**Kick-off: six-legged walking robot for a university robotics laboratory**

The laboratory studies gaits and force control, and its students need a machine they can program, open and repair. We build one robot a year.

What it must do:
- Walk in any direction and turn on the spot, on level, dry indoor floors.
- Take steps of 100 mm, clear cables 20 mm high, and walk at 50 mm/s or more.
- Carry 2 kg of test equipment on top. In an uneven stance one foot may take 75 N.
- Measure the load on every foot, and its own tilt.
- Walk about 200 hours a year, in sessions of up to two hours.

Limits:
- No more than 15 kg without payload, so that one person can lift it.
- No more than 600 mm high at walking height, cables apart, to suit the storage shelf.
- No more than 900 mm wide over the feet while walking, to pass the laboratory's doors.

What it connects to:
- The laboratory's 24 V, 15 A supply. Average draw when walking is 150 W.
- The control PC, by RS-485 on a nine-way D-sub (IEC 60807-3).
- The operator's box, with a start button and a latching two-pole stop button. One failed contact must not defeat the stop. A stopped robot may settle, but must not topple.

The laboratory has a small lathe, a drill press and hand tools. A damaged leg should come off in half an hour.

Cost aim: €25,000 for parts and workshop time.

We are a small prototype builder. We machine, weld, print and work sheet ourselves, and can call on foundries, moulders, gear cutters, heat treaters, platers, board assemblers and the usual catalogue suppliers.

# The design

**What one foot has to do**

I set myself a mass of 13 kg. With the payload, three feet share 15 × 9.81 = 147 N, or 49 N each. At the brief's limit of 17 kg it is 56 N. The 75 N of an uneven stance covers both, so every leg part is sized for 75 N.

Walking in any direction asks three driven axes of each leg, eighteen in all. The budget leaves 25,000 / 18 = €1,390 an axis with everything else in it. That rules out strain-wave servo units, so I use brushed 24 V motors with planetary heads and encoders from a catalogue.

The legs could stand in two rows of three, which suits a machine that mostly goes forward. This one has no forward. I put six equal legs at 60° on a 220 mm circle, so there is one leg to design and one spare to keep.

**Keeping the weight off the motors that walk**

The obvious leg has a motor at the hip and one at the knee. With the foot 255 mm out from its swing axis and the hip 42 mm out, the hip motor would hold 75 × 0.213 = 16 N m all the time. A 26 mm gear head gives about 4 N m. Larger units on six legs would spend both mass and money.

A pantograph separates the jobs. Two parallel links of 130 mm join a 47 mm crank to a 237 mm shank. Turning the crank moves the foot in and out; an upright screw, acting on the lower link 21 mm from the crank pin, raises and lowers it. With the screw still, the foot runs level within 3 mm over 100 mm, so the motor that carries the weight does no work during a stride.

The price is force. The link multiplies the rod's travel by 130 / 21 = 6.2, and by up to about 6.6 over the range. So 75 N on the foot asks 495 N of the rod, and about 520 N with pin friction. The lift motor gives 11 mN m; through a 26:1 head at 81% and a 2 mm screw at 90% that is 2π × 0.232 × 0.9 / 0.002 = 655 N. I rate it at 600 N. A plain trapezoidal screw would hold the body without power, but at 40% efficiency it gives only 290 N. So it is a 6 mm ball screw, and the robot sinks when the power goes. Two angular-contact bearings, good for 1,100 N each, take the thrust.

The actuator hangs from a trunnion 168 mm above the hip, between the ears of the leg frame. That uses the height the shelf allows and leaves the floor side clear. The trunnion pin runs right through the barrel and the screw's spacer turns in a hole in its middle, so the thrust stays central.

**Swing and reach**

Each frame is two 3 mm aluminium plates 25 mm apart, held by an arm above the top body plate and another above the bottom one. At the outer end of a stride, 310 mm out, 75 N tips the frame. With bearings 148 mm apart that is 75 × 310 / 148 = 157 N sideways at each body plate, and about 185 N on the top bearing, because the arm sits 8 mm above it. That is little for an 8 × 16 × 5 ball bearing. One short bearing block at the hip would see several times that.

The swing motor hangs inside the body and drives a 60-tooth wheel by a 20-tooth pinion, module 0.8. 11.5 mN m × 198 × 3 × 0.55 = 3.76 N m. I rate it at 3.5 N m, which is 14 N at a foot 255 mm out. The tooth force of about 155 N would load the gear head's bearings badly on a long overhang. I therefore sink the head into a pocket in the 8 mm deck, under a 3 mm web, and the mesh comes 8 mm from its face. The same deck carries a bearing under each wheel, so one piece sets the gears' centre distance.

The reach motor lies across the frame and drives the hip shaft through two equal gears. 6.5 mN m × 600 × 0.55 = 2.1 N m at 60°/s. Steel gears would need grease in the open; glass-filled nylon runs dry. At module 1, 36 teeth, 25° and 8 mm wide, the 2 N m rating puts 111 N on the teeth and about 31 MPa in their roots. Their mesh could draw in a finger from either side, so a guard milled from aluminium puts a wedge into each gap, 0.6 mm from the teeth, and a 2 mm cover over the mesh between them. Two M3 screws hold it to the side plate. It leaves the rest of the lower gear bare, which barely clears the bottom plate at full swing. A potentiometer on the other end of the shaft reads the crank directly. The motor stands out on one side, so the body posts sit 7° off the midway between legs and clear it by 2 mm at 35° of swing.

**Nested bars, and how they are made**

Shank, links and frame are pairs of plates at inner gaps of 6, 14 and 25 mm, each inside the next. Every pivot is thus held on both sides. Link pins are 5 mm in bronze bushes, which suit 200 slow hours a year and can be replaced on a drill press.

At one robot a year nothing pays for a mould or a die. Bars are laser-cut from 7075 and reamed in pairs, so their holes line up. Plates are cut and bored, shafts and spacers turned, arms, cranks and gear guards milled, gears hobbed. That asks for flat outlines and round sections, and the shapes keep to it.

Each foot ends in a 7075 element with a ring load cell milled into it and a rubber tip screwed below. A sleeve covers the gauges but is fixed at its top only, so no load bypasses the cell.

**Wires and stopping**

One central controller would bring every motor, encoder and sensor lead to one place. I give each leg its own board, upright inside the body, and five cores run from it to a hub board on top. No two sockets on a leg board are alike. Six leads cross each swing joint, held on the leg and tied again to a standoff at the board. A two-axis inclinometer sits on the top plate.

Each pole of the stop button has its own relay channel, in series in the motor rail. With the rail off, a resistor across it lets the motors brake the body as it settles onto acetal buffers in the push tubes.

**Order of work**

The actuator and linkage are joined first and the frame is closed round them. Deck, swing motors, boards and top plate are built as a tower and lowered onto the posts. Each leg then drops onto its upper stub, the lower stub is screwed in from below, and one cross pin holds the arm. Removal is the reverse, after the stop screws, the cable tie at the standoff and six plugs.

**Check against the brief**

- Payload 2 kg: met, 49 N a foot on average and about 66 N at the end of a stride with the payload 55 mm off centre. The inclinometer takes the middle of the top plate, and a strap beside it could let 2 kg slide off a walking robot. So equipment is bolted down there, on four M4 threads 50 mm apart each way. Its screws may go no deeper than the plate's 5 mm, as leads run below.
- 75 N on one foot: met, 520 N asked of a 600 N lift and, by my estimate, at most 1.3 N m of a 2 N m reach drive.
- Mass: not shown. The 13 kg is my target, not a sum; before release the pieces, the wires and the parts on the boards have to be added up against the 15 kg.
- Height: met, 185.5 + 168 + 143 = 497 mm.
- Width: met, 2 × (110 + 255 + 10) = 750 mm in mid-stride, and up to 2 × (110 + 310 + 10) = 860 mm at the ends of a stride, when it walks along the line of two opposite legs.
- Step: met, 110 mm. Clearance: met, at least 27 mm over the stride with the body level.
- Any direction and turning: met by the three axes. A stride asks at most 12.5° of swing and a turning step 19°, of 35° each way.
- Speed: to be tested. Raising, returning and lowering a foot takes about 1 s for 110 mm.
- 150 W average: to be tested. The current limits cap the motors at 9.4 A, or 225 W.
- Foot load: to be tested; I expect 0.28 mV/V at 75 N. Tilt: met by the inclinometer.
- 24 V supply, RS-485 and D-sub: met, with 9.4 A for the motors and 0.5 A for the logic, 9.9 A of the 15 A, and the bus on the hub board's nine-way socket.
- Stop with one failed contact: met by the two channels. Settling without toppling: to be tested; the body sinks about 35 mm.
- 200 hours a year, two-hour sessions, and leg removal in half an hour: to be tested.
- €25,000: not costed. Catalogue motors, six equal legs and parts without tooling serve it.

There are weak spots, and the first can't stay. There is no slip clutch, and I estimate the nylon teeth break at about 28 N along the floor, which a rubber foot can grip. The robot must not be shoved. Someone will shove it all the same, and a leg with stripped teeth can tip it at the next step, so before release the reach drive must get a slip clutch that lets go first. That need is missed. The clutch has to hold the 4 N m of the motor's current limit and slip below the 7 N m or so at which the teeth break. Its place, its spring and its friction, which wants a trial, are still to be worked out, and the model doesn't have it. The swing encoders sit ahead of 0.16 mm of tooth play, which is 1.7 mm at the foot that they do not see, besides the play inside the gear heads.

design.py (build123d, millimetres) builds the pieces and their assembly, and ends with product, the parts list, where each made piece names the folder of its shop programs. Part 1 of 3:

FILE: design.py
"""A six-legged research walker with pantograph legs and eighteen driven axes."""

import math

from build123d import *


# ---- Skeleton. Heights count from the hip shafts; in a leg, x runs outward from its swing axis.
LEGS = 6
STATION_R = 110  # circle of the swing axes
HIP_X = 42
EAR_X, EAR_Z, EAR_R = 60, 168, 13  # trunnion of the lift actuator
LINK, CRANK, SHANK = 130, 47, 237  # pin to pin, and knee to the centre of the tip
ROD_PIN = 21  # on the lower link; set here, the foot runs level within 3 mm over 100 while the lift screw stands
SWING_RANGE, REACH_RANGE, LIFT_RANGE = (-35, 35), (-5, 50), (200.5, 230.5)  # lift: trunnion to rod pin
# Reach has its whole range at MID_LIFT, lift up to a reach of FOLD_REACH. With the foot further out and down the links fold first, and the limit switch brakes the drives.
MID_LIFT, FOLD_REACH = 204, 8

# ---- Stance
HIP_HEIGHT, LEAN, LEAN_TOWARD = 185.5, 2.5, 30
STANCE = [(0, -1, 0), (-1, 0, 0), (21, 28, 0), (0, 40, 18), (-1, 31, 0), (-19, 22, 2)]  # swing, reach, foot above the floor

# ---- Fits and small features
PRESS, GRIP = 0.03, 0.04  # interference: of bushes and pins, which are also shut in; of tubes that hold by it alone
LOCATE = 0.02  # clearance of a spigot that locates
RUN, PLAY, EDGE = 0.06, 0.1, 0.3  # running clearance, of which a bush takes up 0.02 to 0.04 as it is pressed in; end play; lead-in
PITCH = {2: 0.4, 3: 0.5, 4: 0.7, 5: 0.8, 6: 1}
CLEAR = {2: 2.4, 3: 3.4, 4: 4.5}
SINK = 2.24  # countersink over thread diameter, ISO 10642
CROSS_PIN, DRIVER_SLOT = 2, 1  # the slot is as deep as it is wide, and shows how a shaft's cross hole lies
SEAT_FIT = 0.015  # a bearing's seat under its size, N7

# ---- Body
PLATE_R, PLATE_T, FLOOR_Z, ROOF_Z = 121, 5, -11, 134  # the plates' inner faces
TIE_R, TIE_ANGLE, POST_D, POST_END = 115, 37, 7, 11.5
POST_SPIGOT, POST_RELIEF = (4.5, 3), (3, 1.2)  # diameter and length
SWING_BEARING, SWING_RACE, SEAT_DEPTH, LIP_BORE = (8, 16, 5), 10.6, 4, 13  # 688
TOWER_FLAT, TOWER_CORNER, FLAT_ANGLE = 84, 94, 30  # the hexagon that carries the leg boards
RING_T, RING_FLAT, RING_SCREW_R = 10, 68, 76
DECK_Z, DECK_T, DECK_BORE, DECK_LUG_R, DECK_NECK = 97, 8, 50, 12, 16
DECK_WEB = 3  # left over each swing gear head, which stands in a pocket, close under its pinion
PILLAR_R, PILLAR_D, PILLAR_SPIGOT, PILLAR_SEAT, PILLAR_THREAD = 50, 10, 8, 2, 9
EDGE_THREAD = 7
BOARD_T, BOARD_W, BOARD_H, BOARD_HOLE = 1.6, 76, 116, 3.2
RING_HOLE_X, DECK_HOLE_X = 32, 22  # a board's screws; the upper ones go between the deck's pockets
LEG_BOARD_HOLE = 3.6  # takes up the stack between ring and deck
BOARD_LOW, BOARD_HIGH = FLOOR_Z + RING_T / 2, DECK_Z + DECK_T / 2
BOARD_HOLES = [(i * x, j * (BOARD_HIGH - BOARD_LOW) / 2) for j, x in ((-1, RING_HOLE_X), (1, DECK_HOLE_X)) for i in (-1, 1)]
LOOM_AT, LOOM_POST, LOOM_TIE_Z = BOARD_HOLES[2], 40, 35  # a standoff in the hole nearest the leg, to which the six leads that swing are tied
PH, XH = (2, 4.5, 6, 8), (2.5, 5.75, 7, 9.8)  # JST series: pitch, width, height of the header and with its plug
SOCKETS = {  # piece, ways, series and place on the leg board; no two are alike, so each lead fits one socket
    "limit": ("Two-way connector", 2, PH, (-26, 16)),
    "hip pot": ("Three-way connector", 3, PH, (-8, 26)),
    "lift encoder": ("Four-way connector", 4, PH, (-27, 35)),
    "foot": ("Five-way connector", 5, PH, (-11, 16)),
    "reach": ("Six-way connector", 6, PH, (-12, 35)),
    "swing": ("Seven-way connector", 7, PH, (-26, 26)),
    "lift motor": ("Lift motor connector", 2, XH, (-21, 44)),
    "home": ("Home connector", 3, XH, (-8, 44)),
    "trunk": ("Trunk connector", 5, XH, (26, 42)),
}
STOP_X, STOP_Y, STOP_D = 2, 22.5, 5  # cap screws, whose heads the upper arm meets at 37 degrees
HOME_R, HOME_D, HOME_PITCH, HOME_LENGTH, INDEX_HOLE, HOME_GAP = 17.5, 5, 0.5, 30, 7, 0.8

# ---- On the top plate
TOP_Z = ROOF_Z + PLATE_T
UNIT_AT, UNIT, UNIT_EAR, UNIT_HOLES = (25, -2), (76, 110, 31), (40, 126, 3), (26, 118)  # inclinometer
UNIT_RIM, UNIT_RIM_Z, UNIT_HATCH, UNIT_HATCH_AT = (82, 111, 2), 21, (28, 16), (-3, 11)  # of its lid; the framed cover in its side
LOAD_AT, LOAD_HOLES, LOAD_THREAD = (-50, -22), (50, 50), 4  # test equipment is bolted down here
HUB_AT, HUB, HUB_HOLES = (25, 5), (70, 140), (62, 132)
TRAY_LIFT, TRAY_W, TRAY_H, TRAY_T, TRAY_BEND, HUB_LIFT = 35, 84, 30, 2, 3, 8
STANDOFF_FLATS, STANDOFF_THREAD = 5.5, 6
HUB_Z = TOP_Z + TRAY_LIFT + TRAY_T + HUB_LIFT
TRUNK_SOCKETS, POWER_SOCKET, TILT_SOCKET = [(9 * (k - 2.5), -22) for k in range(LEGS)], (-18, 63), (20, 63)  # on the hub board
DSUB_LOCKS, DSUB_Y = 25, -62.5  # board locks of the D-sub 9, IEC 60807-3
INLET_AT, INLET_D, INLET_PITCH, INLET_HEIGHT = (-50, 42), 12, 1, 54
WAY_AT, WAY_HOLE = (16, 75), 17  # for the legs' trunk cables
GLAND_AT, GLAND_D, GLAND_PITCH, GLAND_THREAD, GLAND_HEIGHT = (-25, 24), 12, 1.5, 8, 22  # grips the supply leads, well clear of the gears
SUPPLY_D, SUPPLY_PITCH, GLAND_ANGLE = 3, 3.4, 54  # two leads of 2.5 mm2, each in a hole of the gland's seal

# ---- Swing drive
SWING_MODULE, WHEEL_TEETH, PINION_TEETH, BACKLASH = 0.8, 60, 20, 0.08
SWING_CENTRES = SWING_MODULE * (WHEEL_TEETH + PINION_TEETH) / 2
WHEEL_Z, WHEEL_FACE, WHEEL_HUB, WHEEL_PIN_Z = 107, 6, 16, 126
PINION_Z, PINION_FACE, PINION_HUB, PINION_HUB_LENGTH = 106, 8, 13, 8  # teeth down, hub up
WHEEL_NOSE, STUB_TOP = 2, 154
LOWER_STUB_THREAD, LOWER_STUB_END, STUB_NECK_Z, STUB_RELIEF, STUB_FLATS = 6, -21, -6.5, (4.6, 1.8), (6, 4.5)

# ---- The 26 mm gearmotors of swing and reach
MOTOR_D, MOTOR_PILOT, MOTOR_PCD, MOTOR_SHAFT, MOTOR_SHAFT_LENGTH = 26, 12, 19, 6, 20
REACH_MOTOR, SWING_MOTOR, ENCODER_LENGTH, MOTOR_LUG = (37, 29), (31, 47), 8, (6, 14)  # lengths of head and motor
REACH_MOTOR_LENGTH, SWING_MOTOR_LENGTH = sum(REACH_MOTOR) + ENCODER_LENGTH, sum(SWING_MOTOR) + ENCODER_LENGTH

# ---- Leg frame. Across a leg, z runs from its middle plane toward the gears.
FRAME_GAP, SIDE_T = 25, 3
SIDE_OUT, SIDE_IN, SIDE_NECK, SIDE_WAIST, SIDE_HEEL, SIDE_SOLE, SIDE_BOTTOM = 64, 38, 145, 62, 6, -9.5, -14
SIDE_STEP, MOTOR_WINDOW = (28, 34), MOTOR_D + 1
UPPER_ARM_Z, UPPER_ARM_T, UPPER_BOSS, BLOCK_X, BLOCK_Z = 141, 5, (14, 4), (37, 47), 126
LOWER_ARM_Z, LOWER_ARM_T, LOWER_ARM_END, ARM_BOSS = -9, 12, 24, 0.7  # the boss stands 0.3 off the lower bearing, which finds its own place on the stub
UPPER_SCREWS, LOWER_SCREWS, ARM_THREAD = [(42, 131), (42, 141)], [(11, -4), (19, -4)], 8
SPACERS, SPACER_D = [(44, 69), (44, 108)], 7
HIP_D, BUSH_D, BUSH_LENGTH, FLANGE_D, FLANGE_T = 6, 8, 3.4, 11, 1.2  # bushes
HIP_NECK_Z, HIP_END = -18, -23.2

# ---- Reach gears and potentiometer
REACH_MODULE, REACH_TEETH, REACH_PRESSURE, REACH_ANGLE = 1, 36, 25, 120
REACH_AT = (HIP_X + REACH_MODULE * REACH_TEETH * math.cos(math.radians(REACH_ANGLE)), REACH_MODULE * REACH_TEETH * math.sin(math.radians(REACH_ANGLE)))
GEAR_Z, GEAR_FACE, GEAR_BORE, HUB_D, HUB_END, GEAR_PIN_Z = 18, 8, 10, 11, 32, 29
RIBS, RIB_W, WEB_R, WEB_DEPTH, WEB_CORNER = 6, 1.6, (7.5, 14), 1.5, 1.6
GUARD, GUARD_T, GUARD_OPEN, GUARD_GAP, GUARD_SCREW_AT = (16, 35, 13), 2, 20, 0.6, 14  # over the mesh: along the line of centres, across it, and out from the side plate
MOTOR_PIN_Z = GEAR_PIN_Z - FRAME_GAP / 2  # from the head's face; swing and reach have the same cross-drilled shaft
POT_TUBE_D, POT_TUBE_LENGTH, POT_SPIGOT, POT_SCREW_AT = 12, 26, 10, 22
POT_D, POT_LENGTH, POT_PILOT, POT_SHAFT, POT_SHAFT_LENGTH, POT_LUG = 20, 11, 7, 3, 13, (2.5, 1.5, 0.6)
POT_COUPLING, POT_COUPLING_Z, KEY_HOLE, KEY_ANGLE = (6.4, 12.7, 2, 1.9), -19.5, 6.5, 70  # diameter, length, set screw and its distance from the end

# ---- Links
BAR_W, BAR_T, LINK_GAP, SHANK_GAP = 17, 3, 14, 6
CRANK_W, CRANK_T, CRANK_HIP_R = 14, 13, 6  # its hip end is slimmer on the push tube's side, which it clears up to the screw's stops
PIN_D, PIN_HEAD, PIN_HEAD_T, PIN_LENGTH, CLIP = 5, 8, 1.2, 22.5, (4, 9, 0.7)  # DIN 6799 4
EYE_D, KNEE_COLLAR = 7, 9
LINK_SPACER_AT, BAR_SPACER_D = 94, 6
SWITCH_AT, SWITCH_RISE, SWITCH_PAD = 69, 5.5, (16, 6, 3)  # no further out than the upper knee clears it when the links fold
SWITCH, SWITCH_HOLES, SWITCH_FOOT = (19.8, 10.2, 6.4), 9.5, 2.9
LEVER, LEVER_HINGE, LEVER_ANGLE = (14.5, 0.3, 3.6), 2, 24  # the Omron SS hinge lever: it trips 8.8 +-0.8 above the holes and bottoms 1.2 lower
# A spring blade inside the upper link trips the switch with the links 22 apart. They meet at 17, 2 mm of lift later, and the blade gives way so far: 2.8 N, 820 MPa
STRIKER_AT, STRIKER_ANGLE, STRIKER_T, STRIKER_BEND = (84, -4.5), 10, 0.3, 1.2  # the blade's root, and its slope toward the lower link
BLADE, BLADE_CORNERS, STRIKER_TAB, STRIKER_HOLES = (24, 5), (1.5, 0.5), (14, 8), [(-10.5, -4.5), (-3.5, -4.5)]  # corners at root and tip
STRIKER_DEPTH = (LINK_GAP + BLADE[1]) / 2
SPARE_HOLE_AT, SHANK_SCREWS = 33, (140, 152, 164)

# ---- Foot. z runs up the shank from the top of the sleeve.
FOOT_LENGTH, SLEEVE_D, SLEEVE_BORE, SLEEVE_GAP, WIRE_HOLE, WIRE_HOLE_Z, WIRE_ANGLE = 63, 20, 16, 0.5, 3, -13, -50
TIP_RISE, TIP_THREAD, TIP_STUD = 5, 6, 8
TANG_D, TANG_LENGTH, FOOT_SEAT, FOOT_SEAT_LENGTH = 16.5, 28, 17, 8
SLEEVE_SCREW_ANGLE, SEAT_GROOVE = 180, (16, 2.2)  # a set screw in this groove keeps the sleeve on
CELL_D, CELL_T, CELL_Z, CELL_RING, CELL_BORE, CELL_NOTCH, CELL_NECK = 15, 6, -33.5, 13, 11, 3, 4  # 75 N strains the ring's walls by 0.027%: 0.28 mV/V
WAIST_D, WAIST_Z, GAUGE = 9, (-19, -12), (5, 6, 0.3)
TERMINAL, TERMINAL_Z, FOOT_LEAD = (6, 3, 0.3), -22.3, 1.2  # fine wires join the gauges to this pad; the lead ends on it, and is tied to the waist

# ---- Lift actuator. z runs up its axis from the trunnion.
BARREL_D, BARREL_END, COLLAR_D, COLLAR_Z, HEAD_Z = 17, -14, 24, 55, 60.5
WINDOW_Z, WINDOW_W, WINDOW_LENGTH, COLLAR_SCREW_Z, COLLAR_SCREW_ANGLES, LUG_ANGLE = 44, 7, 21, 58.3, (-30, 90, 210), 150
THRUST_BEARING, THRUST_RACE, LOWER_SEAT_Z, UPPER_SEAT_Z = (4, 12, 4), 8, -9.5, 22  # an angular-contact pair, back to back
BARREL_BORE, BARREL_ROOM, BEARING_SPACER = 9, 13.5, (5.5, 4.1)
TRUNNION_D, TRUNNION_HEAD, TRUNNION_HOLE, TRUNNION_END = 10, 11, 6.2, 16.2
LIFT_D, MOTOR_Z, ENCODER_Z, LIFT_TOP, LIFT_LUG, CAP_SCREW = 19, 90, 133, 143, (17.5, 15), (3, 1.2, 130)
LIFT_PLUG = (16.5, 12, 4)  # under the encoder's lug
LIFT_SHAFT, LIFT_SHAFT_LENGTH, LIFT_PILOT, LIFT_PCD, LIFT_THREAD = 4, 12, 7, 13, 5
MOUNT_T, MOUNT_HOLE, MOUNT_HOLE_DEPTH = 4, 2.1, 3  # the flange under the gear head, and its holes for the collar screws' ends
COUPLING, COUPLING_Z = (12, 16, 3, 3), 38  # diameter, length, set screw and its distance from the end
SCREW_D, SCREW_LEAD, SCREW_END, SCREW_THREAD_Z, SCREW_TIP = 6, 2, -109.5, (25, 32.5), (3, 43.5)
SCREW_FLATS, SCREW_FLATS_Z = 5, (-21, -15)  # held by these while its locknut is tightened
STOP_WASHER, STOP_THREAD = (3.2, 7, 0.5), 7  # on the screw's end: it meets the nut at a lift of 231.5, and its screw's head meets the buffer at 199.5
NUT_D, NUT_LENGTH, NUT_THREAD, NUT_PITCH, NUT_NOSE = 14, 16, 10, 1, 8
ADAPTER_D, ADAPTER_LENGTH, TUBE_D, TUBE_LENGTH, TUBE_SPIGOT, TUBE_TOE, TUBE_BORE, TUBE_DEPTH = 13, 20, 11, 110, 10, 7, 7.5, 70
BUFFER_D, BUFFER_LENGTH, BUFFER_NOSE, BUFFER_SEAT, BUFFER_FOOT = 6.5, 42.5, 5, (6, 5), 6  # an acetal rod that stands in the tube's floor, and is free to swell in its bore
TIE_Z, TIE_W, TIE_T = 24, 2.5, 0.8
MOTOR_TIE_AT, PILLAR_TIE_Z = 34, 119.5  # the first from the leg's middle plane

UP = (Align.CENTER, Align.CENTER, Align.MIN)
ACROSS = Location(Plane.XZ)


# ---- Features that many pieces share
def polar(r, angle):
    return r * math.cos(math.radians(angle)), r * math.sin(math.radians(angle))


def round_the_body(r, angle, count=LEGS):
    return [polar(r, angle + 360 * k / count) for k in range(count)]


def corners(centre, pitches):
    return [(centre[0] + i * pitches[0] / 2, centre[1] + j * pitches[1] / 2) for j in (-1, 1) for i in (-1, 1)]


def barrel_of(d, z0, z1, mode=Mode.ADD):
    with Locations((0, 0, min(z0, z1))):
        Cylinder(d / 2, abs(z1 - z0), align=UP, mode=mode)


def bore(d, z0, z1):
    barrel_of(d, z0, z1, Mode.SUBTRACT)


def taper(d0, z0, d1, z1, mode=Mode.ADD):
    (z0, d0), (z1, d1) = sorted([(z0, d0), (z1, d1)])
    with Locations((0, 0, z0)):
        Cone(d0 / 2, d1 / 2, z1 - z0, align=UP, mode=mode)


def lead_in(d, z, way, size=EDGE):
    """Chamfers the mouth of a bore that opens at z, toward way."""
    taper(d + 2 * size, z, d, z - way * size, Mode.SUBTRACT)


def rims(part, *where):
    """The circular edges about the axis, each given as (diameter, z)."""
    return [e for e in part.edges().filter_by(GeomType.CIRCLE) for d, z in where if abs(e.radius - d / 2) < 1e-4 and (e.arc_center - Vector(0, 0, z)).length < 1e-4]


def tap_drill(d, pitch=None):
    return round(d - (pitch or PITCH[d]), 2)


def tapped(d, z, way, depth):
    """A blind thread that opens at z, toward way; the drill goes three pitches deeper."""
    bore(d, z, z - way * depth)
    bore(tap_drill(d), z, z - way * (depth + 3 * PITCH[d]))


def countersunk(d, t):
    """A through hole for a countersunk screw whose head lies at z = t."""
    bore(CLEAR[d], 0, t)
    lead_in(CLEAR[d], t, 1, (SINK * d - CLEAR[d]) / 2)


def reamed(d, z0, z1):
    bore(d, z0, z1)
    lead_in(d, z0, -1)
    lead_in(d, z1, 1)


def cross_hole(d, z, angle=0, start=-50, end=50):
    with Locations(Rot(0, 0, angle) * Pos(0, 0, z) * Rot(0, 90, 0)):
        bore(d, start, end)


def tangent(point, centre, r, side):
    dx, dy = point[0] - centre[0], point[1] - centre[1]
    x, y = polar(r, math.degrees(math.atan2(dy, dx) + side * math.acos(r / math.hypot(dx, dy))))
    return centre[0] + x, centre[1] + y


def seam(d, z, depth):
    """A V groove round a diameter."""
    with BuildSketch(Plane.XZ, mode=Mode.PRIVATE) as groove:
        Polygon((d / 2 - depth, z), (d / 2 + depth, z - 2 * depth), (d / 2 + depth, z + 2 * depth), align=None)
    revolve(groove.sketch, Axis.Z, mode=Mode.SUBTRACT)


def driver_slot(z, angle=0):
    with Locations(Pos(0, 0, z) * Rot(0, 0, angle)):
        Box(20, DRIVER_SLOT, 2 * DRIVER_SLOT, mode=Mode.SUBTRACT)


def flats(across, z0, z1, angle=0):
    with PolarLocations(across / 2, 2, angle):
        with Locations((0, 0, z0)):
            Box(20, 20, z1 - z0, align=(Align.MIN, Align.CENTER, Align.MIN), mode=Mode.SUBTRACT)


def gear_face(module, teeth, pressure=20):
    """Involute teeth, the first on +x."""
    pitch = module * teeth / 2
    base, root, tip = pitch * math.cos(math.radians(pressure)), pitch - 1.25 * module, pitch + module
    involute = lambda r: math.tan(math.acos(base / r)) - math.acos(base / r)
    half = lambda r: math.degrees((math.pi * module - 2 * BACKLASH) / (4 * pitch) + involute(pitch) - involute(max(r, base)))
    flank = lambda side: [polar(r, side * half(r)) for r in (max(base, root), pitch, tip)]
    with BuildSketch(mode=Mode.PRIVATE) as tooth:
        with BuildLine():
            ThreePointArc(*flank(-1))
            ThreePointArc(flank(-1)[2], (tip, 0), flank(1)[2])
            ThreePointArc(*flank(1))
            Polyline(flank(1)[0], polar(root - module, half(root)), polar(root - module, -half(root)), flank(-1)[0])
        make_face()
    with BuildSketch(mode=Mode.PRIVATE) as face:
        Circle(root)
        with PolarLocations(0, teeth):
            add(tooth.sketch)
    return face.sketch


def sleeve(d, bore_d, length):
    with BuildPart() as part:
        barrel_of(d, 0, length)
        chamfer(part.edges().filter_by(GeomType.CIRCLE), 0.2)
        bore(bore_d, 0, length)
    return part.part


# ---- Body
STATIONS, TIES = round_the_body(STATION_R, 0), round_the_body(TIE_R, TIE_ANGLE)
RING_SCREWS, PILLARS = round_the_body(RING_SCREW_R, FLAT_ANGLE, 3), round_the_body(PILLAR_R, FLAT_ANGLE)
SWING_SEAT, DECK_TOP = SWING_BEARING[1] - SEAT_FIT, DECK_Z + DECK_T
SWING_FACE_Z = DECK_TOP - DECK_WEB
HOMES = round_the_body(STATION_R - HOME_R, 0)
STOPS = [p for side in (-1, 1) for p in round_the_body(math.hypot(STATION_R + STOP_X, STOP_Y), side * math.degrees(math.atan2(STOP_Y, STATION_R + STOP_X)))]
UNIT_SCREWS, HUB_SCREWS = corners(UNIT_AT, UNIT_HOLES), corners(HUB_AT, HUB_HOLES)
LOAD_SCREWS = corners(LOAD_AT, LOAD_HOLES)
SWING_MOTORS, MOTOR_SCREWS = round_the_body(STATION_R - SWING_CENTRES, 0), round_the_body(MOTOR_PCD / 2, 45, 4)
FLATS = [Rot(0, 0, FLAT_ANGLE + 360 * k / LEGS) * Location(Plane.YZ.offset(TOWER_FLAT)) for k in range(LEGS)]


def seat(d, depth, z, way):
    """A bored seat that opens at z, toward way."""
    bore(d, z, z - way * depth)
    lead_in(d, z, way)


def make_bottom_plate():
    with BuildPart() as part:
        barrel_of(2 * PLATE_R, 0, PLATE_T)
        with Locations(*STATIONS):
            bore(LIP_BORE, 0, PLATE_T)
            seat(SWING_SEAT, SEAT_DEPTH, PLATE_T, 1)
        with Locations(*TIES):
            seat(POST_SPIGOT[0], PLATE_T, PLATE_T, 1)
        with Locations(*RING_SCREWS):
            bore(4, 0, PLATE_T)
    return part.part


def make_top_plate():
    with BuildPart() as part:
        barrel_of(2 * PLATE_R, 0, PLATE_T)
        with Locations(*STATIONS):
            bore(LIP_BORE, 0, PLATE_T)
            seat(SWING_SEAT, SEAT_DEPTH, 0, -1)
        with Locations(*PILLARS):
            countersunk(3, PLATE_T)
            seat(PILLAR_SPIGOT, PILLAR_SEAT, 0, -1)
        with Locations(*TIES):
            seat(POST_SPIGOT[0], PLATE_T, 0, -1)
        for d, places in ((STOP_D, STOPS), (WAY_HOLE, [WAY_AT]), (HOME_D, HOMES), (4, UNIT_SCREWS), (LOAD_THREAD, LOAD_SCREWS), (3, HUB_SCREWS), (INLET_D, [INLET_AT]), (GLAND_D, [GLAND_AT])):
            with Locations(*places):
                bore(d, 0, PLATE_T)
    return part.part


def tower_plate(t, hole_x):
    with BuildSketch(mode=Mode.PRIVATE) as outline:
        RegularPolygon(TOWER_FLAT, LEGS, major_radius=False)
        Circle(TOWER_CORNER, mode=Mode.INTERSECT)
    extrude(outline.sketch, t)
    with Locations(*[flat * Pos(side * hole_x, t / 2) for flat in FLATS for side in (-1, 1)]):
        tapped(3, 0, 1, EDGE_THREAD)


def make_board_ring():
    with BuildPart() as part:
        tower_plate(RING_T, RING_HOLE_X)
        with BuildSketch() as window:
            RegularPolygon(RING_FLAT, LEGS, major_radius=False)
            fillet(window.vertices(), 20)
        extrude(amount=RING_T, mode=Mode.SUBTRACT)
        with Locations(*RING_SCREWS):
            bore(CLEAR[4], 0, RING_T)
    return part.part


def make_motor_deck():
    """Each lug holds a bearing under a swing wheel, so this one piece sets the gears' centre distance."""
    with BuildPart() as part:
        tower_plate(DECK_T, DECK_HOLE_X)
        with BuildSketch():
            with PolarLocations(STATION_R, LEGS):
                Circle(DECK_LUG_R)
                Rectangle(SWING_CENTRES, DECK_NECK, align=(Align.MAX, Align.CENTER))
        extrude(amount=DECK_T)
        bore(DECK_BORE, 0, DECK_T)
        with Locations(*STATIONS):
            bore(LIP_BORE, 0, DECK_T)
            seat(SWING_SEAT, SEAT_DEPTH, DECK_T, 1)
        with Locations(*PILLARS):
            bore(CLEAR[3], 0, DECK_T)
            seat(PILLAR_SPIGOT, PILLAR_SEAT, DECK_T, 1)
        with PolarLocations(STATION_R - SWING_CENTRES, LEGS):
            seat(MOTOR_WINDOW, DECK_T - DECK_WEB, 0, -1)
            seat(MOTOR_PILOT, DECK_WEB, DECK_T - DECK_WEB, -1)
            with Locations(*MOTOR_SCREWS):
                countersunk(3, DECK_T)
    return part.part


def make_post():
    half, (spigot, spigot_length), (relief, relief_length) = (ROOF_Z - FLOOR_Z) / 2, POST_SPIGOT, POST_RELIEF
    with BuildPart() as part:
        barrel_of(POST_D, -half, half)
        for way in (-1, 1):
            barrel_of(spigot - LOCATE, way * half, way * (half + spigot_length))
            barrel_of(relief, way * half, way * (half + POST_END))
            barrel_of(4, way * (half + spigot_length + relief_length), way * (half + POST_END))
            chamfer(rims(part, (4, way * (half + POST_END))), 0.5)
            chamfer(rims(part, (spigot - LOCATE, way * (half + spigot_length))), EDGE)
    return part.part


def make_deck_pillar():
    length, spigot = ROOF_Z - DECK_TOP, PILLAR_SEAT - EDGE
    with BuildPart() as part:
        barrel_of(PILLAR_D, 0, length)
        barrel_of(PILLAR_SPIGOT - LOCATE, -spigot, length + spigot)
        chamfer(rims(part, (PILLAR_SPIGOT - LOCATE, -spigot), (PILLAR_SPIGOT - LOCATE, length + spigot)), EDGE)
        bore(tap_drill(3), -spigot, length + spigot)
        bore(3, -spigot, PILLAR_THREAD - spigot)
        bore(3, length + spigot - PILLAR_THREAD, length + spigot)
    return part.part


def circuit_board(size, holes, d=BOARD_HOLE):
    with BuildPart() as part:
        with BuildSketch():
            Rectangle(*size)
            with Locations(*holes):
                Circle(d / 2, mode=Mode.SUBTRACT)
        extrude(amount=BOARD_T)
    return part.part


def make_leg_board():
    return circuit_board((BOARD_W, BOARD_H), BOARD_HOLES, LEG_BOARD_HOLE)


def make_hub_board():
    return circuit_board(HUB, [*corners((0, 0), HUB_HOLES), *[(side * DSUB_LOCKS / 2, DSUB_Y) for side in (-1, 1)]])


def make_tray():
    with BuildPart() as part:
        with BuildSketch(Plane.XZ) as section:
            Rectangle(TRAY_W, TRAY_H, align=(Align.CENTER, Align.MIN))
            fillet(section.vertices().group_by(Axis.Y)[0], TRAY_BEND + TRAY_T)
            with Locations((0, TRAY_T)):
                RectangleRounded(TRAY_W - 2 * TRAY_T, 2 * TRAY_H, TRAY_BEND, align=(Align.CENTER, Align.MIN), mode=Mode.SUBTRACT)
        extrude(amount=HUB[1] / 2 + TRAY_T, both=True)
        with Locations(*corners((0, 0), HUB_HOLES)):
            bore(CLEAR[3], 0, TRAY_T)
    return part.part


# ---- Swing axis
UPPER_RING_Z = ROOF_Z + SEAT_DEPTH - SWING_BEARING[2]  # undersides of the three bearings
LOWER_RING_Z, DECK_RING_Z = FLOOR_Z - SEAT_DEPTH, DECK_TOP - SEAT_DEPTH
ARM_PIN_Z, PINION_PIN_Z = UPPER_ARM_Z + UPPER_ARM_T / 2, SWING_FACE_Z + MOTOR_PIN_Z


def arm_plan(end, z0, z1):
    with BuildSketch(Plane.XY.offset(z0), mode=Mode.PRIVATE) as plan:
        Circle(FRAME_GAP / 2)
        Rectangle(end, FRAME_GAP, align=(Align.MIN, Align.CENTER))
    extrude(plan.sketch, z1 - z0)


def arm_threads(screws):
    for x, z in screws:
        with Locations(Pos(x, 0, z) * ACROSS):
            bore(tap_drill(3), -FRAME_GAP / 2, FRAME_GAP / 2)
            for side in (-1, 1):
                bore(3, side * FRAME_GAP / 2, side * (FRAME_GAP / 2 - ARM_THREAD))


def make_upper_arm():
    with BuildPart() as part:
        arm_plan(BLOCK_X[1], UPPER_ARM_Z, UPPER_ARM_Z + UPPER_ARM_T)
        with Locations((BLOCK_X[0], 0, BLOCK_Z)):
            Box(BLOCK_X[1] - BLOCK_X[0], FRAME_GAP, UPPER_ARM_Z - BLOCK_Z, align=(Align.MIN, Align.CENTER, Align.MIN))
        barrel_of(UPPER_BOSS[0], UPPER_ARM_Z, UPPER_ARM_Z + UPPER_ARM_T + UPPER_BOSS[1])
        reamed(SWING_BEARING[0], UPPER_ARM_Z, UPPER_ARM_Z + UPPER_ARM_T + UPPER_BOSS[1])
        cross_hole(CROSS_PIN, ARM_PIN_Z, 90)
        arm_threads(UPPER_SCREWS)
    return part.part


def make_lower_arm():
    with BuildPart() as part:
        arm_plan(LOWER_ARM_END, LOWER_ARM_Z, LOWER_ARM_Z + LOWER_ARM_T)
        barrel_of(SWING_RACE, LOWER_ARM_Z - ARM_BOSS, LOWER_ARM_Z)
        bore(SWING_BEARING[0], LOWER_ARM_Z - ARM_BOSS, STUB_NECK_Z)
        lead_in(SWING_BEARING[0], LOWER_ARM_Z - ARM_BOSS, -1)
        bore(LOWER_STUB_THREAD, STUB_NECK_Z, LOWER_ARM_Z + LOWER_ARM_T)
        arm_threads(LOWER_SCREWS)
    return part.part


def make_upper_stub():
    """Runs in a bearing on each side of its wheel; the leg is lowered onto its top."""
    d, end = SWING_BEARING[0], DECK_RING_Z - 0.5
    with BuildPart() as part:
        barrel_of(d, end, TOP_Z)
        barrel_of(d - LOCATE, TOP_Z, STUB_TOP)
        chamfer(rims(part, (d, end), (d - LOCATE, STUB_TOP)), 0.5)
        cross_hole(CROSS_PIN, ARM_PIN_Z, 90)
        cross_hole(CROSS_PIN, WHEEL_PIN_Z, 90)
        driver_slot(STUB_TOP, 90)
    return part.part


def make_lower_stub():
    """Screws into the lower arm from under the body, by its two flats."""
    top, d, neck = LOWER_ARM_Z + LOWER_ARM_T, SWING_BEARING[0], STUB_NECK_Z
    with BuildPart() as part:
        barrel_of(d, LOWER_STUB_END, neck)
        barrel_of(STUB_RELIEF[0], neck, neck + STUB_RELIEF[1])
        barrel_of(LOWER_STUB_THREAD, neck + STUB_RELIEF[1], top)
        chamfer(rims(part, (d, LOWER_STUB_END), (d, neck)), EDGE)
        chamfer(rims(part, (LOWER_STUB_THREAD, top)), 0.7)
        flats(STUB_FLATS[0], LOWER_STUB_END, LOWER_STUB_END + STUB_FLATS[1])
    return part.part


def make_swing_wheel():
    foot, length = DECK_RING_Z + SWING_BEARING[2] + PLAY - WHEEL_Z, UPPER_RING_Z - WHEEL_Z
    with BuildPart() as part:
        extrude(gear_face(SWING_MODULE, WHEEL_TEETH), WHEEL_FACE)
        barrel_of(WHEEL_HUB, WHEEL_FACE, length - WHEEL_NOSE)
        barrel_of(SWING_RACE, foot, length)
        chamfer(rims(part, (WHEEL_HUB, length - WHEEL_NOSE)), 0.5)
        reamed(SWING_BEARING[0], foot, length)
        cross_hole(CROSS_PIN, WHEEL_PIN_Z - WHEEL_Z, 90)
        with Locations((-HOME_R, 0)):  # passes the home sensor when the leg points straight out
            bore(INDEX_HOLE, 0, WHEEL_FACE)
    return part.part


def make_swing_pinion():
    length = PINION_FACE + PINION_HUB_LENGTH
    with BuildPart() as part:
        extrude(gear_face(SWING_MODULE, PINION_TEETH), PINION_FACE)
        barrel_of(PINION_HUB, PINION_FACE, length)
        chamfer(rims(part, (PINION_HUB, length)), EDGE)
        reamed(MOTOR_SHAFT, 0, length)
        cross_hole(CROSS_PIN, PINION_PIN_Z - PINION_Z, 90)
    return part.part


# ---- Leg frame
FRAME_SCREWS = [*UPPER_SCREWS, *LOWER_SCREWS, *SPACERS]
REACH_SCREWS = [(REACH_AT[0] + x, REACH_AT[1] + y) for x, y in MOTOR_SCREWS]
GUARD_AT = ((HIP_X + REACH_AT[0]) / 2, REACH_AT[1] / 2)
GUARD_SCREWS = [(GUARD_AT[0] + x, GUARD_AT[1] + y) for x, y in round_the_body(GUARD_SCREW_AT, REACH_ANGLE + 90, 2)]


def side_plate():
    ear, shoulder = (EAR_X, EAR_Z), REACH_AT[0] - SIDE_HEEL
    outer, inner, waist = (SIDE_OUT, SIDE_NECK), (SIDE_IN, SIDE_NECK), (SIDE_IN, SIDE_WAIST)
    foot = [(SIDE_HEEL, SIDE_SOLE), (SIDE_STEP[0], SIDE_SOLE), (SIDE_STEP[1], SIDE_BOTTOM), (SIDE_OUT, SIDE_BOTTOM)]
    with BuildSketch(mode=Mode.PRIVATE) as outline:
        Polygon(*foot, outer, tangent(outer, ear, EAR_R, 1), tangent(inner, ear, EAR_R, -1), inner, waist,
                tangent(waist, REACH_AT, shoulder, 1), (SIDE_HEEL, REACH_AT[1]), align=None)
        with Locations(ear):
            Circle(EAR_R)
        with Locations(REACH_AT):
            Circle(shoulder)
        for points, r in ((foot, 4), ((outer, inner, waist), 12)):
            fillet([v for v in outline.vertices() if any(math.dist((v.X, v.Y), p) < 0.01 for p in points)], r)
    extrude(outline.sketch, SIDE_T)
    with Locations(ear):
        reamed(BUSH_D, 0, SIDE_T)


def make_gear_side_plate():
    with BuildPart() as part:
        side_plate()
        with Locations((HIP_X, 0)):
            reamed(BUSH_D, 0, SIDE_T)
        with Locations(REACH_AT):
            reamed(MOTOR_PILOT, 0, SIDE_T)
        with Locations(*REACH_SCREWS):
            bore(CLEAR[3], 0, SIDE_T)
        with Locations(*GUARD_SCREWS):
            bore(3, 0, SIDE_T)
        with Locations(*FRAME_SCREWS):
            countersunk(3, SIDE_T)
    return part.part


def make_motor_side_plate():
    with BuildPart() as part:
        side_plate()
        with Locations((HIP_X, 0)):
            reamed(POT_SPIGOT, 0, SIDE_T)
        with Locations(REACH_AT):
            bore(MOTOR_WINDOW, 0, SIDE_T)
        with Locations(*[Pos(x, y, SIDE_T) * Rot(180, 0, 0) for x, y in FRAME_SCREWS]):
            countersunk(3, SIDE_T)
    return part.part


def make_frame_spacer():
    with BuildPart() as part:
        barrel_of(SPACER_D, 0, FRAME_GAP)
        chamfer(part.edges().filter_by(GeomType.CIRCLE), EDGE)
        bore(tap_drill(3), 0, FRAME_GAP)
        bore(3, 0, ARM_THREAD)
        bore(3, FRAME_GAP - ARM_THREAD, FRAME_GAP)
    return part.part


def make_flanged_bush():
    with BuildPart() as part:
        barrel_of(FLANGE_D, -FLANGE_T, 0)
        barrel_of(BUSH_D + PRESS, 0, BUSH_LENGTH)
        chamfer(rims(part, (BUSH_D + PRESS, BUSH_LENGTH)), EDGE)
        bore(HIP_D, -FLANGE_T, BUSH_LENGTH)
        lead_in(HIP_D, -FLANGE_T, -1)
    return part.part


# ---- Reach axis
KEY_HOLE_AT = POT_COUPLING[3] - POT_COUPLING_Z - FRAME_GAP / 2 - SIDE_T


def make_hip_shaft():  # quenched and tempered bar
    with BuildPart() as part:
        barrel_of(HIP_D - RUN, HIP_NECK_Z, HUB_END + 0.5)
        barrel_of(POT_SHAFT - LOCATE, HIP_END, HIP_NECK_Z)
        chamfer(rims(part, (POT_SHAFT - LOCATE, HIP_END), (HIP_D - RUN, HIP_NECK_Z), (HIP_D - RUN, HUB_END + 0.5)), EDGE)
        cross_hole(CROSS_PIN, 0, 90)
        cross_hole(CROSS_PIN, GEAR_PIN_Z, 90)
    return part.part


def bar(length, t):
    with BuildSketch(mode=Mode.PRIVATE) as outline:
        with Locations((length / 2, 0)):
            SlotCenterToCenter(length, BAR_W)
    extrude(outline.sketch, t)


def make_crank():
    r = CRANK_W / 2
    ends, slope = [((0, CRANK_HIP_R - r), CRANK_HIP_R), ((CRANK, 0), r)], 2 * math.degrees(math.atan((r - CRANK_HIP_R) / CRANK))
    with BuildPart() as part:
        with BuildSketch():
            Polygon((0, -r), (CRANK, -r), *[Vector(centre) + polar(radius, 90 + slope) for centre, radius in ends[::-1]], align=None)
            for centre, radius in ends:
                with Locations(centre):
                    Circle(radius)
        extrude(amount=CRANK_T)
        reamed(HIP_D, 0, CRANK_T)
        with Locations((CRANK, 0)):
            reamed(EYE_D, 0, CRANK_T)
        cross_hole(CROSS_PIN, CRANK_T / 2, 90)
    return part.part


def gear_web():
    """One of the recesses between the ribs of a reach gear."""
    with BuildSketch(mode=Mode.PRIVATE) as web:
        Circle(WEB_R[1])
        Circle(WEB_R[0], mode=Mode.SUBTRACT)
        with Locations((RIB_W / 2 / math.sin(math.pi / RIBS), 0)):
            Polygon((0, 0), polar(2 * WEB_R[1], -180 / RIBS), polar(2 * WEB_R[1], 180 / RIBS), align=None, mode=Mode.INTERSECT)
        fillet(web.vertices(), WEB_CORNER)
    return web.sketch


def make_reach_gear():
    with BuildPart() as part:
        extrude(gear_face(REACH_MODULE, REACH_TEETH, REACH_PRESSURE), GEAR_FACE)
        bore(GEAR_BORE, 0, GEAR_FACE)
        lead_in(GEAR_BORE, GEAR_FACE, 1)
        web = gear_web()
        with BuildSketch(Plane.XY.offset(GEAR_FACE)):
            with PolarLocations(0, RIBS):
                add(web)
        extrude(amount=-WEB_DEPTH, mode=Mode.SUBTRACT)
    return part.part


def make_gear_hub():  # knurl drawn plain
    length = HUB_END - GEAR_Z
    with BuildPart() as part:
        barrel_of(GEAR_BORE + 2 * PRESS, 0, GEAR_FACE)  # knurled
        barrel_of(HUB_D, GEAR_FACE, length)
        chamfer(rims(part, (GEAR_BORE + 2 * PRESS, 0), (HUB_D, length)), 0.5)
        reamed(HIP_D, 0, length)
        cross_hole(CROSS_PIN, GEAR_PIN_Z - GEAR_Z, 90)
    return part.part


def make_gear_guard():
    """A wedge fills the gap on each side of the reach gears' mesh, and a cover joins the two."""
    pitch = REACH_MODULE * REACH_TEETH / 2
    with BuildPart() as part:
        Box(*GUARD, align=UP)
        with BuildSketch():
            Rectangle(GUARD[0], GUARD_OPEN)
            with Locations((-pitch, 0), (pitch, 0)):
                Circle(pitch + REACH_MODULE + GUARD_GAP)
        extrude(amount=GUARD[2] - GUARD_T, mode=Mode.SUBTRACT)
        with Locations((0, -GUARD_SCREW_AT), (0, GUARD_SCREW_AT)):
            bore(CLEAR[3], 0, GUARD[2])
    return part.part


def make_pot_tube():
    with BuildPart() as part:
        barrel_of(POT_SPIGOT + GRIP, -SIDE_T, 0)
        barrel_of(POT_TUBE_D, 0, POT_TUBE_LENGTH)
        chamfer(rims(part, (POT_SPIGOT + GRIP, -SIDE_T), (POT_TUBE_D, POT_TUBE_LENGTH)), EDGE)
        bore(BUSH_D, -SIDE_T, POT_TUBE_LENGTH)
        lead_in(BUSH_D, POT_TUBE_LENGTH, 1)
        cross_hole(2, POT_SCREW_AT, start=0)
        cross_hole(KEY_HOLE, KEY_HOLE_AT, KEY_ANGLE, start=0)  # lets a key reach the coupling's set screw
    return part.part


# ---- Pantograph. The plain bar of each pair is on the gears' side, the tapped one opposite.
SWITCH_SCREWS = [(SWITCH_AT + side * SWITCH_HOLES / 2, SWITCH_RISE) for side in (-1, 1)]
SWITCH_Z = LINK_GAP / 2 - SWITCH_PAD[2] - SWITCH[2]
STRIKER_PLACE = Pos(*STRIKER_AT, LINK_GAP / 2) * Rot(0, 0, -STRIKER_ANGLE) * Rot(180, 0, 0)
STRIKER_SCREWS = [tuple((STRIKER_PLACE * Pos(*p)).position)[:2] for p in STRIKER_HOLES]
UPPER_EYES = [(0, BUSH_D), (LINK, PIN_D)]
LOWER_EYES = [(0, PIN_D), (ROD_PIN, PIN_D), (LINK, PIN_D)]
SHANK_EYES = [(0, EYE_D), (CRANK, EYE_D)]


def bar_holes(eyes, screws, threaded):
    for x, d in eyes:
        with Locations((x, 0)):
            reamed(d, 0, BAR_T)
    with Locations(*[(x, 0) for x in screws]):
        if threaded:
            bore(3, 0, BAR_T)
        else:
            countersunk(3, BAR_T)


def make_upper_bar():
    with BuildPart() as part:
        bar(LINK, BAR_T)
        bar_holes(UPPER_EYES, [LINK_SPACER_AT], False)
        with Locations(*STRIKER_SCREWS):
            bore(2, 0, BAR_T)
    return part.part


def make_tapped_upper_bar():
    with BuildPart() as part:
        bar(LINK, BAR_T)
        bar_holes(UPPER_EYES, [LINK_SPACER_AT], True)
    return part.part


def make_lower_bar():
    with BuildPart() as part:
        bar(LINK, BAR_T)
        bar_holes(LOWER_EYES, [LINK_SPACER_AT], False)
        with Locations(*SWITCH_SCREWS):
            bore(2, 0, BAR_T)
    return part.part


def make_tapped_lower_bar():
    with BuildPart() as part:
        bar(LINK, BAR_T)
        bar_holes(LOWER_EYES, [LINK_SPACER_AT], True)
    return part.part


def make_shank_bar(threaded=False):
    with BuildPart() as part:
        with BuildSketch() as outline:
            Rectangle(SHANK - FOOT_LENGTH, BAR_W, align=(Align.MIN, Align.CENTER))
            fillet(outline.vertices().group_by(Axis.X)[-1], 1.5)
            Circle(BAR_W / 2)
        extrude(amount=BAR_T)
        bar_holes(SHANK_EYES, SHANK_SCREWS, threaded)
        with Locations((SPARE_HOLE_AT, 0)):
            bore(CLEAR[3], 0, BAR_T)
    return part.part


def make_tapped_shank_bar():
    return make_shank_bar(threaded=True)


def make_link_spacer():
    return sleeve(BAR_SPACER_D, CLEAR[3], LINK_GAP)


def make_switch_pad():
    """Stands the switch off the bar, under the striker's blade."""
    with BuildPart() as part:
        with BuildSketch():
            RectangleRounded(*SWITCH_PAD[:2], 1)
            with GridLocations(SWITCH_HOLES, 0, 2, 1):
                Circle(CLEAR[2] / 2, mode=Mode.SUBTRACT)
        extrude(amount=SWITCH_PAD[2])
    return part.part


def make_striker():
    """Its tab lies on z = 0; the blade stands square to it, in the link's middle, where it passes between the shank's bars."""
    (tab_length, tab_height), (length, width), depth = STRIKER_TAB, BLADE, STRIKER_DEPTH
    with BuildPart() as part:
        with BuildSketch(Plane.YZ) as section:
            Rectangle(tab_height, depth, align=(Align.MAX, Align.MIN))
            fillet(section.vertices().group_by(Axis.Y)[0].sort_by(Axis.X)[-1], STRIKER_BEND + STRIKER_T)
            with Locations((-STRIKER_T, STRIKER_T)):
                RectangleRounded(2 * tab_height, 2 * depth, STRIKER_BEND, align=(Align.MAX, Align.MIN), mode=Mode.SUBTRACT)
        extrude(amount=-tab_length)
        with BuildSketch(Plane.XZ) as blade:
            with Locations((0, depth)):
                Rectangle(length, width, align=(Align.MIN, Align.MAX))
            fillet(blade.vertices().group_by(Axis.X)[-1], BLADE_CORNERS[1])
        extrude(amount=STRIKER_T)
        fillet(part.edges().sort_by_distance((0, -STRIKER_T / 2, depth - width))[0], BLADE_CORNERS[0])
        with Locations(*STRIKER_HOLES):
            bore(CLEAR[2], 0, STRIKER_T)
    return part.part


def make_shank_spacer():
    return sleeve(BAR_SPACER_D, CLEAR[3], SHANK_GAP)


CLIP_Z = LINK_GAP + 2 * (BAR_T + PLAY)  # from under a link pin's head
CLIP_GROOVE = CLIP[2] + 0.05


def make_link_pin():
    with BuildPart() as part:
        barrel_of(PIN_HEAD, -PIN_HEAD_T, 0)
        barrel_of(PIN_D + PRESS, 0, BAR_T)
        barrel_of(PIN_D - RUN, BAR_T, CLIP_Z)
        barrel_of(CLIP[0], CLIP_Z, PIN_LENGTH)
        barrel_of(PIN_D - RUN, CLIP_Z + CLIP_GROOVE, PIN_LENGTH)
        chamfer(rims(part, (PIN_HEAD, -PIN_HEAD_T), (PIN_D - RUN, PIN_LENGTH)), EDGE)
    return part.part


def make_eye_bush():
    half = LINK_GAP / 2 - PLAY
    with BuildPart() as part:
        barrel_of(EYE_D + PRESS, -half, half)
        chamfer(part.edges().filter_by(GeomType.CIRCLE), EDGE)
        bore(PIN_D, -half, half)
    return part.part


def make_knee_bush():
    half = LINK_GAP / 2 - PLAY
    with BuildPart() as part:
        barrel_of(EYE_D + PRESS, -half, half)
        chamfer(part.edges().filter_by(GeomType.CIRCLE), EDGE)
        barrel_of(KNEE_COLLAR, -SHANK_GAP / 2, SHANK_GAP / 2)
        bore(PIN_D, -half, half)
    return part.part


# ---- Foot
TIP_Z = TIP_RISE - FOOT_LENGTH
CELL_ENDS = (CELL_Z - CELL_RING / 2 - CELL_NOTCH, CELL_Z + CELL_RING / 2 + CELL_NOTCH)
TANG_HOLES = [SHANK - FOOT_LENGTH - x for x in SHANK_SCREWS[1:]]


def make_foot_element():
    """A ring load cell between two necks. A side load strains its two walls oppositely, and cancels in the bridge."""
    seat_d, groove_z = FOOT_SEAT - LOCATE, -FOOT_SEAT_LENGTH / 2
    with BuildPart() as part:
        barrel_of(TANG_D, 0, TANG_LENGTH)
        barrel_of(SEAT_GROOVE[0], -FOOT_SEAT_LENGTH, 0)
        barrel_of(seat_d, groove_z + SEAT_GROOVE[1] / 2, 0)
        barrel_of(seat_d, -FOOT_SEAT_LENGTH, groove_z - SEAT_GROOVE[1] / 2)
        taper(CELL_D, -FOOT_SEAT_LENGTH, WAIST_D, WAIST_Z[1])
        barrel_of(WAIST_D, *WAIST_Z)
        taper(WAIST_D, WAIST_Z[0], CELL_D, CELL_ENDS[1])
        barrel_of(CELL_D, TIP_Z, CELL_ENDS[1])
        chamfer(rims(part, (TANG_D, TANG_LENGTH), (seat_d, -FOOT_SEAT_LENGTH), (CELL_D, TIP_Z)), EDGE)
        tapped(TIP_THREAD, TIP_Z, -1, TIP_STUD + 2)
        flats(SHANK_GAP, 0, TANG_LENGTH)
        flats(CELL_T, CELL_ENDS[0], WAIST_Z[1])
        flats(CELL_RING, *CELL_ENDS, 90)
        with BuildSketch(Plane.YZ):
            with Locations((0, CELL_Z)):
                Circle(CELL_BORE / 2)
                with GridLocations(CELL_NECK + CELL_D, CELL_RING + CELL_NOTCH, 2, 2):
                    SlotOverall(CELL_D, CELL_NOTCH)
        extrude(amount=CELL_D, both=True, mode=Mode.SUBTRACT)
        for z in TANG_HOLES:
            cross_hole(CLEAR[3], z)
    return part.part


def make_foot_sleeve():
    end = TIP_Z + SLEEVE_GAP
    with BuildPart() as part:
        barrel_of(SLEEVE_D, end, 0)
        chamfer(part.edges().filter_by(GeomType.CIRCLE), EDGE)
        bore(SLEEVE_BORE, end, 0)
        bore(FOOT_SEAT, -FOOT_SEAT_LENGTH, 0)
        lead_in(FOOT_SEAT, 0, 1)
        cross_hole(WIRE_HOLE, WIRE_HOLE_Z, WIRE_ANGLE, start=0)
        cross_hole(2, -FOOT_SEAT_LENGTH / 2, SLEEVE_SCREW_ANGLE, start=0)
    return part.part


# ---- Lift actuator
LOCKNUT_Z, MOUNT_Z = UPPER_SEAT_Z + THRUST_BEARING[2], HEAD_Z - MOUNT_T
LIFT_SCREWS = [polar(LIFT_PCD / 2, angle + 60) for angle in COLLAR_SCREW_ANGLES]
THRUST_SEAT = THRUST_BEARING[1] - SEAT_FIT
NUT_Z, BUFFER_Z = TUBE_LENGTH + ADAPTER_LENGTH, TUBE_LENGTH + TUBE_SPIGOT - TUBE_DEPTH - BUFFER_SEAT[1]  # above the rod pin

def make_barrel():
    with BuildPart() as part:
        barrel_of(BARREL_D, BARREL_END, COLLAR_Z)
        barrel_of(COLLAR_D, COLLAR_Z, HEAD_Z)
        chamfer(rims(part, (BARREL_D, BARREL_END), (COLLAR_D, HEAD_Z)), EDGE)
        bore(BARREL_BORE, BARREL_END, HEAD_Z)
        seat(THRUST_SEAT, LOWER_SEAT_Z - BARREL_END, BARREL_END, -1)
        bore(THRUST_SEAT, UPPER_SEAT_Z, HEAD_Z)
        bore(BARREL_ROOM, LOCKNUT_Z + 1, HEAD_Z)
        lead_in(THRUST_SEAT, LOCKNUT_Z + 1, 1, (BARREL_ROOM - THRUST_SEAT) / 2)
        seat(LIFT_D, MOUNT_T, HEAD_Z, 1)
        with BuildSketch(Plane.YZ):
            with Locations((0, WINDOW_Z)):
                SlotOverall(WINDOW_LENGTH, WINDOW_W, rotation=90)
        extrude(amount=BARREL_D, mode=Mode.SUBTRACT)
        cross_hole(TRUNNION_D, 0, 90)
        for angle in COLLAR_SCREW_ANGLES:
            cross_hole(2, COLLAR_SCREW_Z, angle, start=0)
    return part.part


def make_trunnion_pin():  # quenched and tempered bar
    """Goes right through the barrel; the ball screw passes through its middle."""
    collar = FRAME_GAP / 2 - FLANGE_T - PLAY
    with BuildPart() as part:
        barrel_of(HIP_D - RUN, -TRUNNION_END, TRUNNION_END)
        barrel_of(TRUNNION_D + PRESS, -collar, collar)
        barrel_of(TRUNNION_HEAD, BARREL_D / 2, collar)
        chamfer(rims(part, (TRUNNION_D + PRESS, -collar), (HIP_D - RUN, -TRUNNION_END), (HIP_D - RUN, TRUNNION_END)), EDGE)
        cross_hole(TRUNNION_HOLE, 0, 90)
        for z in (-TRUNNION_END, TRUNNION_END):
            driver_slot(z, 90)
    return part.part


def make_bearing_spacer():
    """The locknut clamps both inner rings against it; it is faced to suit its barrel, for a light preload."""
    return sleeve(*BEARING_SPACER, UPPER_SEAT_Z - LOWER_SEAT_Z)


def make_motor_flange():
    """Is screwed to the gear head's face; the three collar screws enter its rim."""
    with BuildPart() as part:
        barrel_of(LIFT_D - LOCATE, 0, MOUNT_T)
        chamfer(part.edges().filter_by(GeomType.CIRCLE), EDGE)
        reamed(LIFT_PILOT, 0, MOUNT_T)
        with Locations(*[Pos(x, y, MOUNT_T) * Rot(180, 0, 0) for x, y in LIFT_SCREWS]):
            countersunk(2, MOUNT_T)
        for angle in COLLAR_SCREW_ANGLES:
            cross_hole(MOUNT_HOLE, COLLAR_SCREW_Z - MOUNT_Z, angle, start=LIFT_D / 2 - MOUNT_HOLE_DEPTH)
    return part.part


def make_nut_adapter():
    with BuildPart() as part:
        barrel_of(ADAPTER_D, 0, ADAPTER_LENGTH)
        chamfer(part.edges().filter_by(GeomType.CIRCLE), EDGE)
        bore(NUT_THREAD, 0, ADAPTER_LENGTH)  # bored below, tapped above
        lead_in(NUT_THREAD, 0, -1)
    return part.part


def make_push_tube():
    top = TUBE_LENGTH + TUBE_SPIGOT
    with BuildPart() as part:
        barrel_of(TUBE_D, -TUBE_TOE, TUBE_LENGTH)
        barrel_of(NUT_THREAD + GRIP, TUBE_LENGTH, top)
        chamfer(rims(part, (NUT_THREAD + GRIP, top)), EDGE)
        chamfer(rims(part, (TUBE_D, -TUBE_TOE)), 1)
        bore(TUBE_BORE, top - TUBE_DEPTH, top)
        lead_in(TUBE_BORE, top, 1)
        bore(BUFFER_SEAT[0], BUFFER_Z, top)
        taper(TUBE_BORE, top - TUBE_DEPTH, BUFFER_SEAT[0], top - TUBE_DEPTH - 0.45, Mode.SUBTRACT)  # the drill's point leads the buffer in
        cross_hole(EYE_D, 0, 90)
    return part.part


def make_stop_buffer():
    """The stop screw's flat head turns on its nose."""
    foot_d = BUFFER_SEAT[0] + 2 * PRESS
    with BuildPart() as part:
        barrel_of(foot_d, 0, BUFFER_FOOT)
        barrel_of(BUFFER_D, BUFFER_FOOT, BUFFER_LENGTH)
        chamfer(rims(part, (foot_d, 0)), 0.6)
        chamfer(rims(part, (BUFFER_D, BUFFER_LENGTH)), (BUFFER_D - BUFFER_NOSE) / 2)
    return part.part


# ---- Bought parts
HEADS = {"ISO4762": {2: (3.8, 2), 3: (5.5, 3), 4: (7, 4), 5: (8.5, 5)}, "ISO7380": {3: (5.7, 1.65), 4: (7.6, 2.2)}}
KEYS, FLATS_OF_NUT, HEX_HEADS = {2: 1.5, 3: 2, 4: 2.5, 5: 4}, {4: (7, 5), 5: (8, 2.5)}, {3: (5.5, 2)}


def make_screw(standard, d, length):
    with BuildPart() as part:
        barrel_of(d, -length, 0)
        top = 0
        if standard == "ISO10642":
            taper(d, -(SINK - 1) * d / 2, SINK * d, 0)
        elif standard in HEADS:
            head, top = HEADS[standard][d]
            barrel_of(head, 0, top)
            if standard == "ISO4762":
                chamfer(rims(part, (head, top)), 0.1 * d)
            else:
                fillet(rims(part, (head, top)), 0.8 * top)
        with BuildSketch(Plane.XY.offset(top)):
            RegularPolygon((d / 2 if standard == "ISO4026" else KEYS[d]) / 2, 6, major_radius=False)
        extrude(amount=-0.4 * d, mode=Mode.SUBTRACT)
    return part.part


def make_hex_screw(d, length):
    across, height = HEX_HEADS[d]
    with BuildPart() as part:
        with BuildSketch():
            RegularPolygon(across / 2, 6, major_radius=False)
        extrude(amount=height)
        barrel_of(d, -length, 0)
    return part.part


def make_nut(d):
    across, height = FLATS_OF_NUT[d]
    with BuildPart() as part:
        with BuildSketch():
            RegularPolygon(across / 2, 6, major_radius=False)
            Circle(d / 2, mode=Mode.SUBTRACT)
        extrude(amount=height)
    return part.part


def make_standoff(length):
    with BuildPart() as part:
        with BuildSketch():
            RegularPolygon(STANDOFF_FLATS / 2, 6, major_radius=False)
        extrude(amount=length)
        barrel_of(3, -STANDOFF_THREAD, 0)
        bore(3, length - STANDOFF_THREAD, length)
    return part.part


def make_spring_pin(length):
    """ISO 8752, drawn all but closed."""
    with BuildPart() as part:
        barrel_of(CROSS_PIN + PRESS, 0, length)
        chamfer(part.edges().filter_by(GeomType.CIRCLE), 0.15)
        bore(CROSS_PIN - 0.8, 0, length)
        Box(CROSS_PIN, 0.2, length, align=(Align.MIN, Align.CENTER, Align.MIN), mode=Mode.SUBTRACT)
    return part.part


def make_stop_washer():
    hole, d, t = STOP_WASHER
    with BuildPart() as part:
        barrel_of(d, 0, t)
        bore(hole, 0, t)
    return part.part


def set_screws(coupling):
    _, length, _, inset = coupling
    return inset, length - inset


def make_coupling(size, bores):  # the two hubs and their sliding disc as one piece
    d, length, screw, _ = size
    with BuildPart() as part:
        barrel_of(d, 0, length)
        chamfer(part.edges().filter_by(GeomType.CIRCLE), EDGE)
        for side in (-1, 1):
            seam(d, length / 2 + side * d / 8, 0.25)
        bore(bores[0], 0, length / 2 - 2)
        bore(bores[1], length / 2 + 2, length)
        for z in set_screws(size):
            cross_hole(screw, z, start=0)
    return part.part


def make_bearing_ring(size, race, outer):  # balls and shields left off
    d, outside, width = size
    with BuildPart() as part:
        barrel_of(outside if outer else race, 0, width)
        bore(race + 0.45 if outer else d, 0, width)
    return part.part


def make_clip():
    groove, outside, t = CLIP
    with BuildPart() as part:
        with BuildSketch():
            Circle(outside / 2)
            Circle(groove / 2, mode=Mode.SUBTRACT)
            Polygon((0, 0), polar(outside, -40), polar(outside, 40), align=None, mode=Mode.SUBTRACT)
        extrude(amount=t)
    return part.part


def make_gearmotor(head, motor):
    """Encoder, motor and planetary head behind the mounting face at z = 0; the flat cable leaves the lug on +x."""
    length = head + motor + ENCODER_LENGTH
    with BuildPart() as part:
        barrel_of(MOTOR_D, -length, 0)
        fillet(rims(part, (MOTOR_D, -length)), 1.5)
        for z in (-head - motor, -head):
            seam(MOTOR_D, z, 0.4)
        barrel_of(MOTOR_PILOT - RUN / 2, 0, 2.5)
        with Locations((0, 0, 1 - length)):
            Box(MOTOR_D / 2 + MOTOR_LUG[0], MOTOR_LUG[1], ENCODER_LENGTH - 2, align=(Align.MIN, Align.CENTER, Align.MIN))
        bore(MOTOR_SHAFT + RUN, -8, 2.5)
        bore(8, -length, 1.5 - length)  # the cap's screw lies in a recess
        barrel_of(4, 0.3 - length, 1.5 - length)
        with Locations(*MOTOR_SCREWS):
            bore(3, -7, 0)
    return part.part


def make_gearmotor_shaft(d, length, pin_z=None):
    with BuildPart() as part:
        barrel_of(d, -8, length)
        chamfer(rims(part, (d, length)), EDGE)
        if pin_z:
            cross_hole(CROSS_PIN, pin_z, 90)
        else:
            with Locations((d / 2 - 0.5, 0, 3)):
                Box(d, d, length, align=(Align.MIN, Align.CENTER, Align.MIN), mode=Mode.SUBTRACT)
    return part.part


def make_lift_gearhead():
    with BuildPart() as part:
        barrel_of(LIFT_D, HEAD_Z, MOTOR_Z)
        chamfer(part.edges().filter_by(GeomType.CIRCLE), EDGE)
        barrel_of(LIFT_PILOT - LOCATE, HEAD_Z - 2, HEAD_Z)
        bore(LIFT_SHAFT + RUN, HEAD_Z - 2, HEAD_Z + 8)
        with Locations(*LIFT_SCREWS):
            bore(2, HEAD_Z, HEAD_Z + LIFT_THREAD)
    return part.part
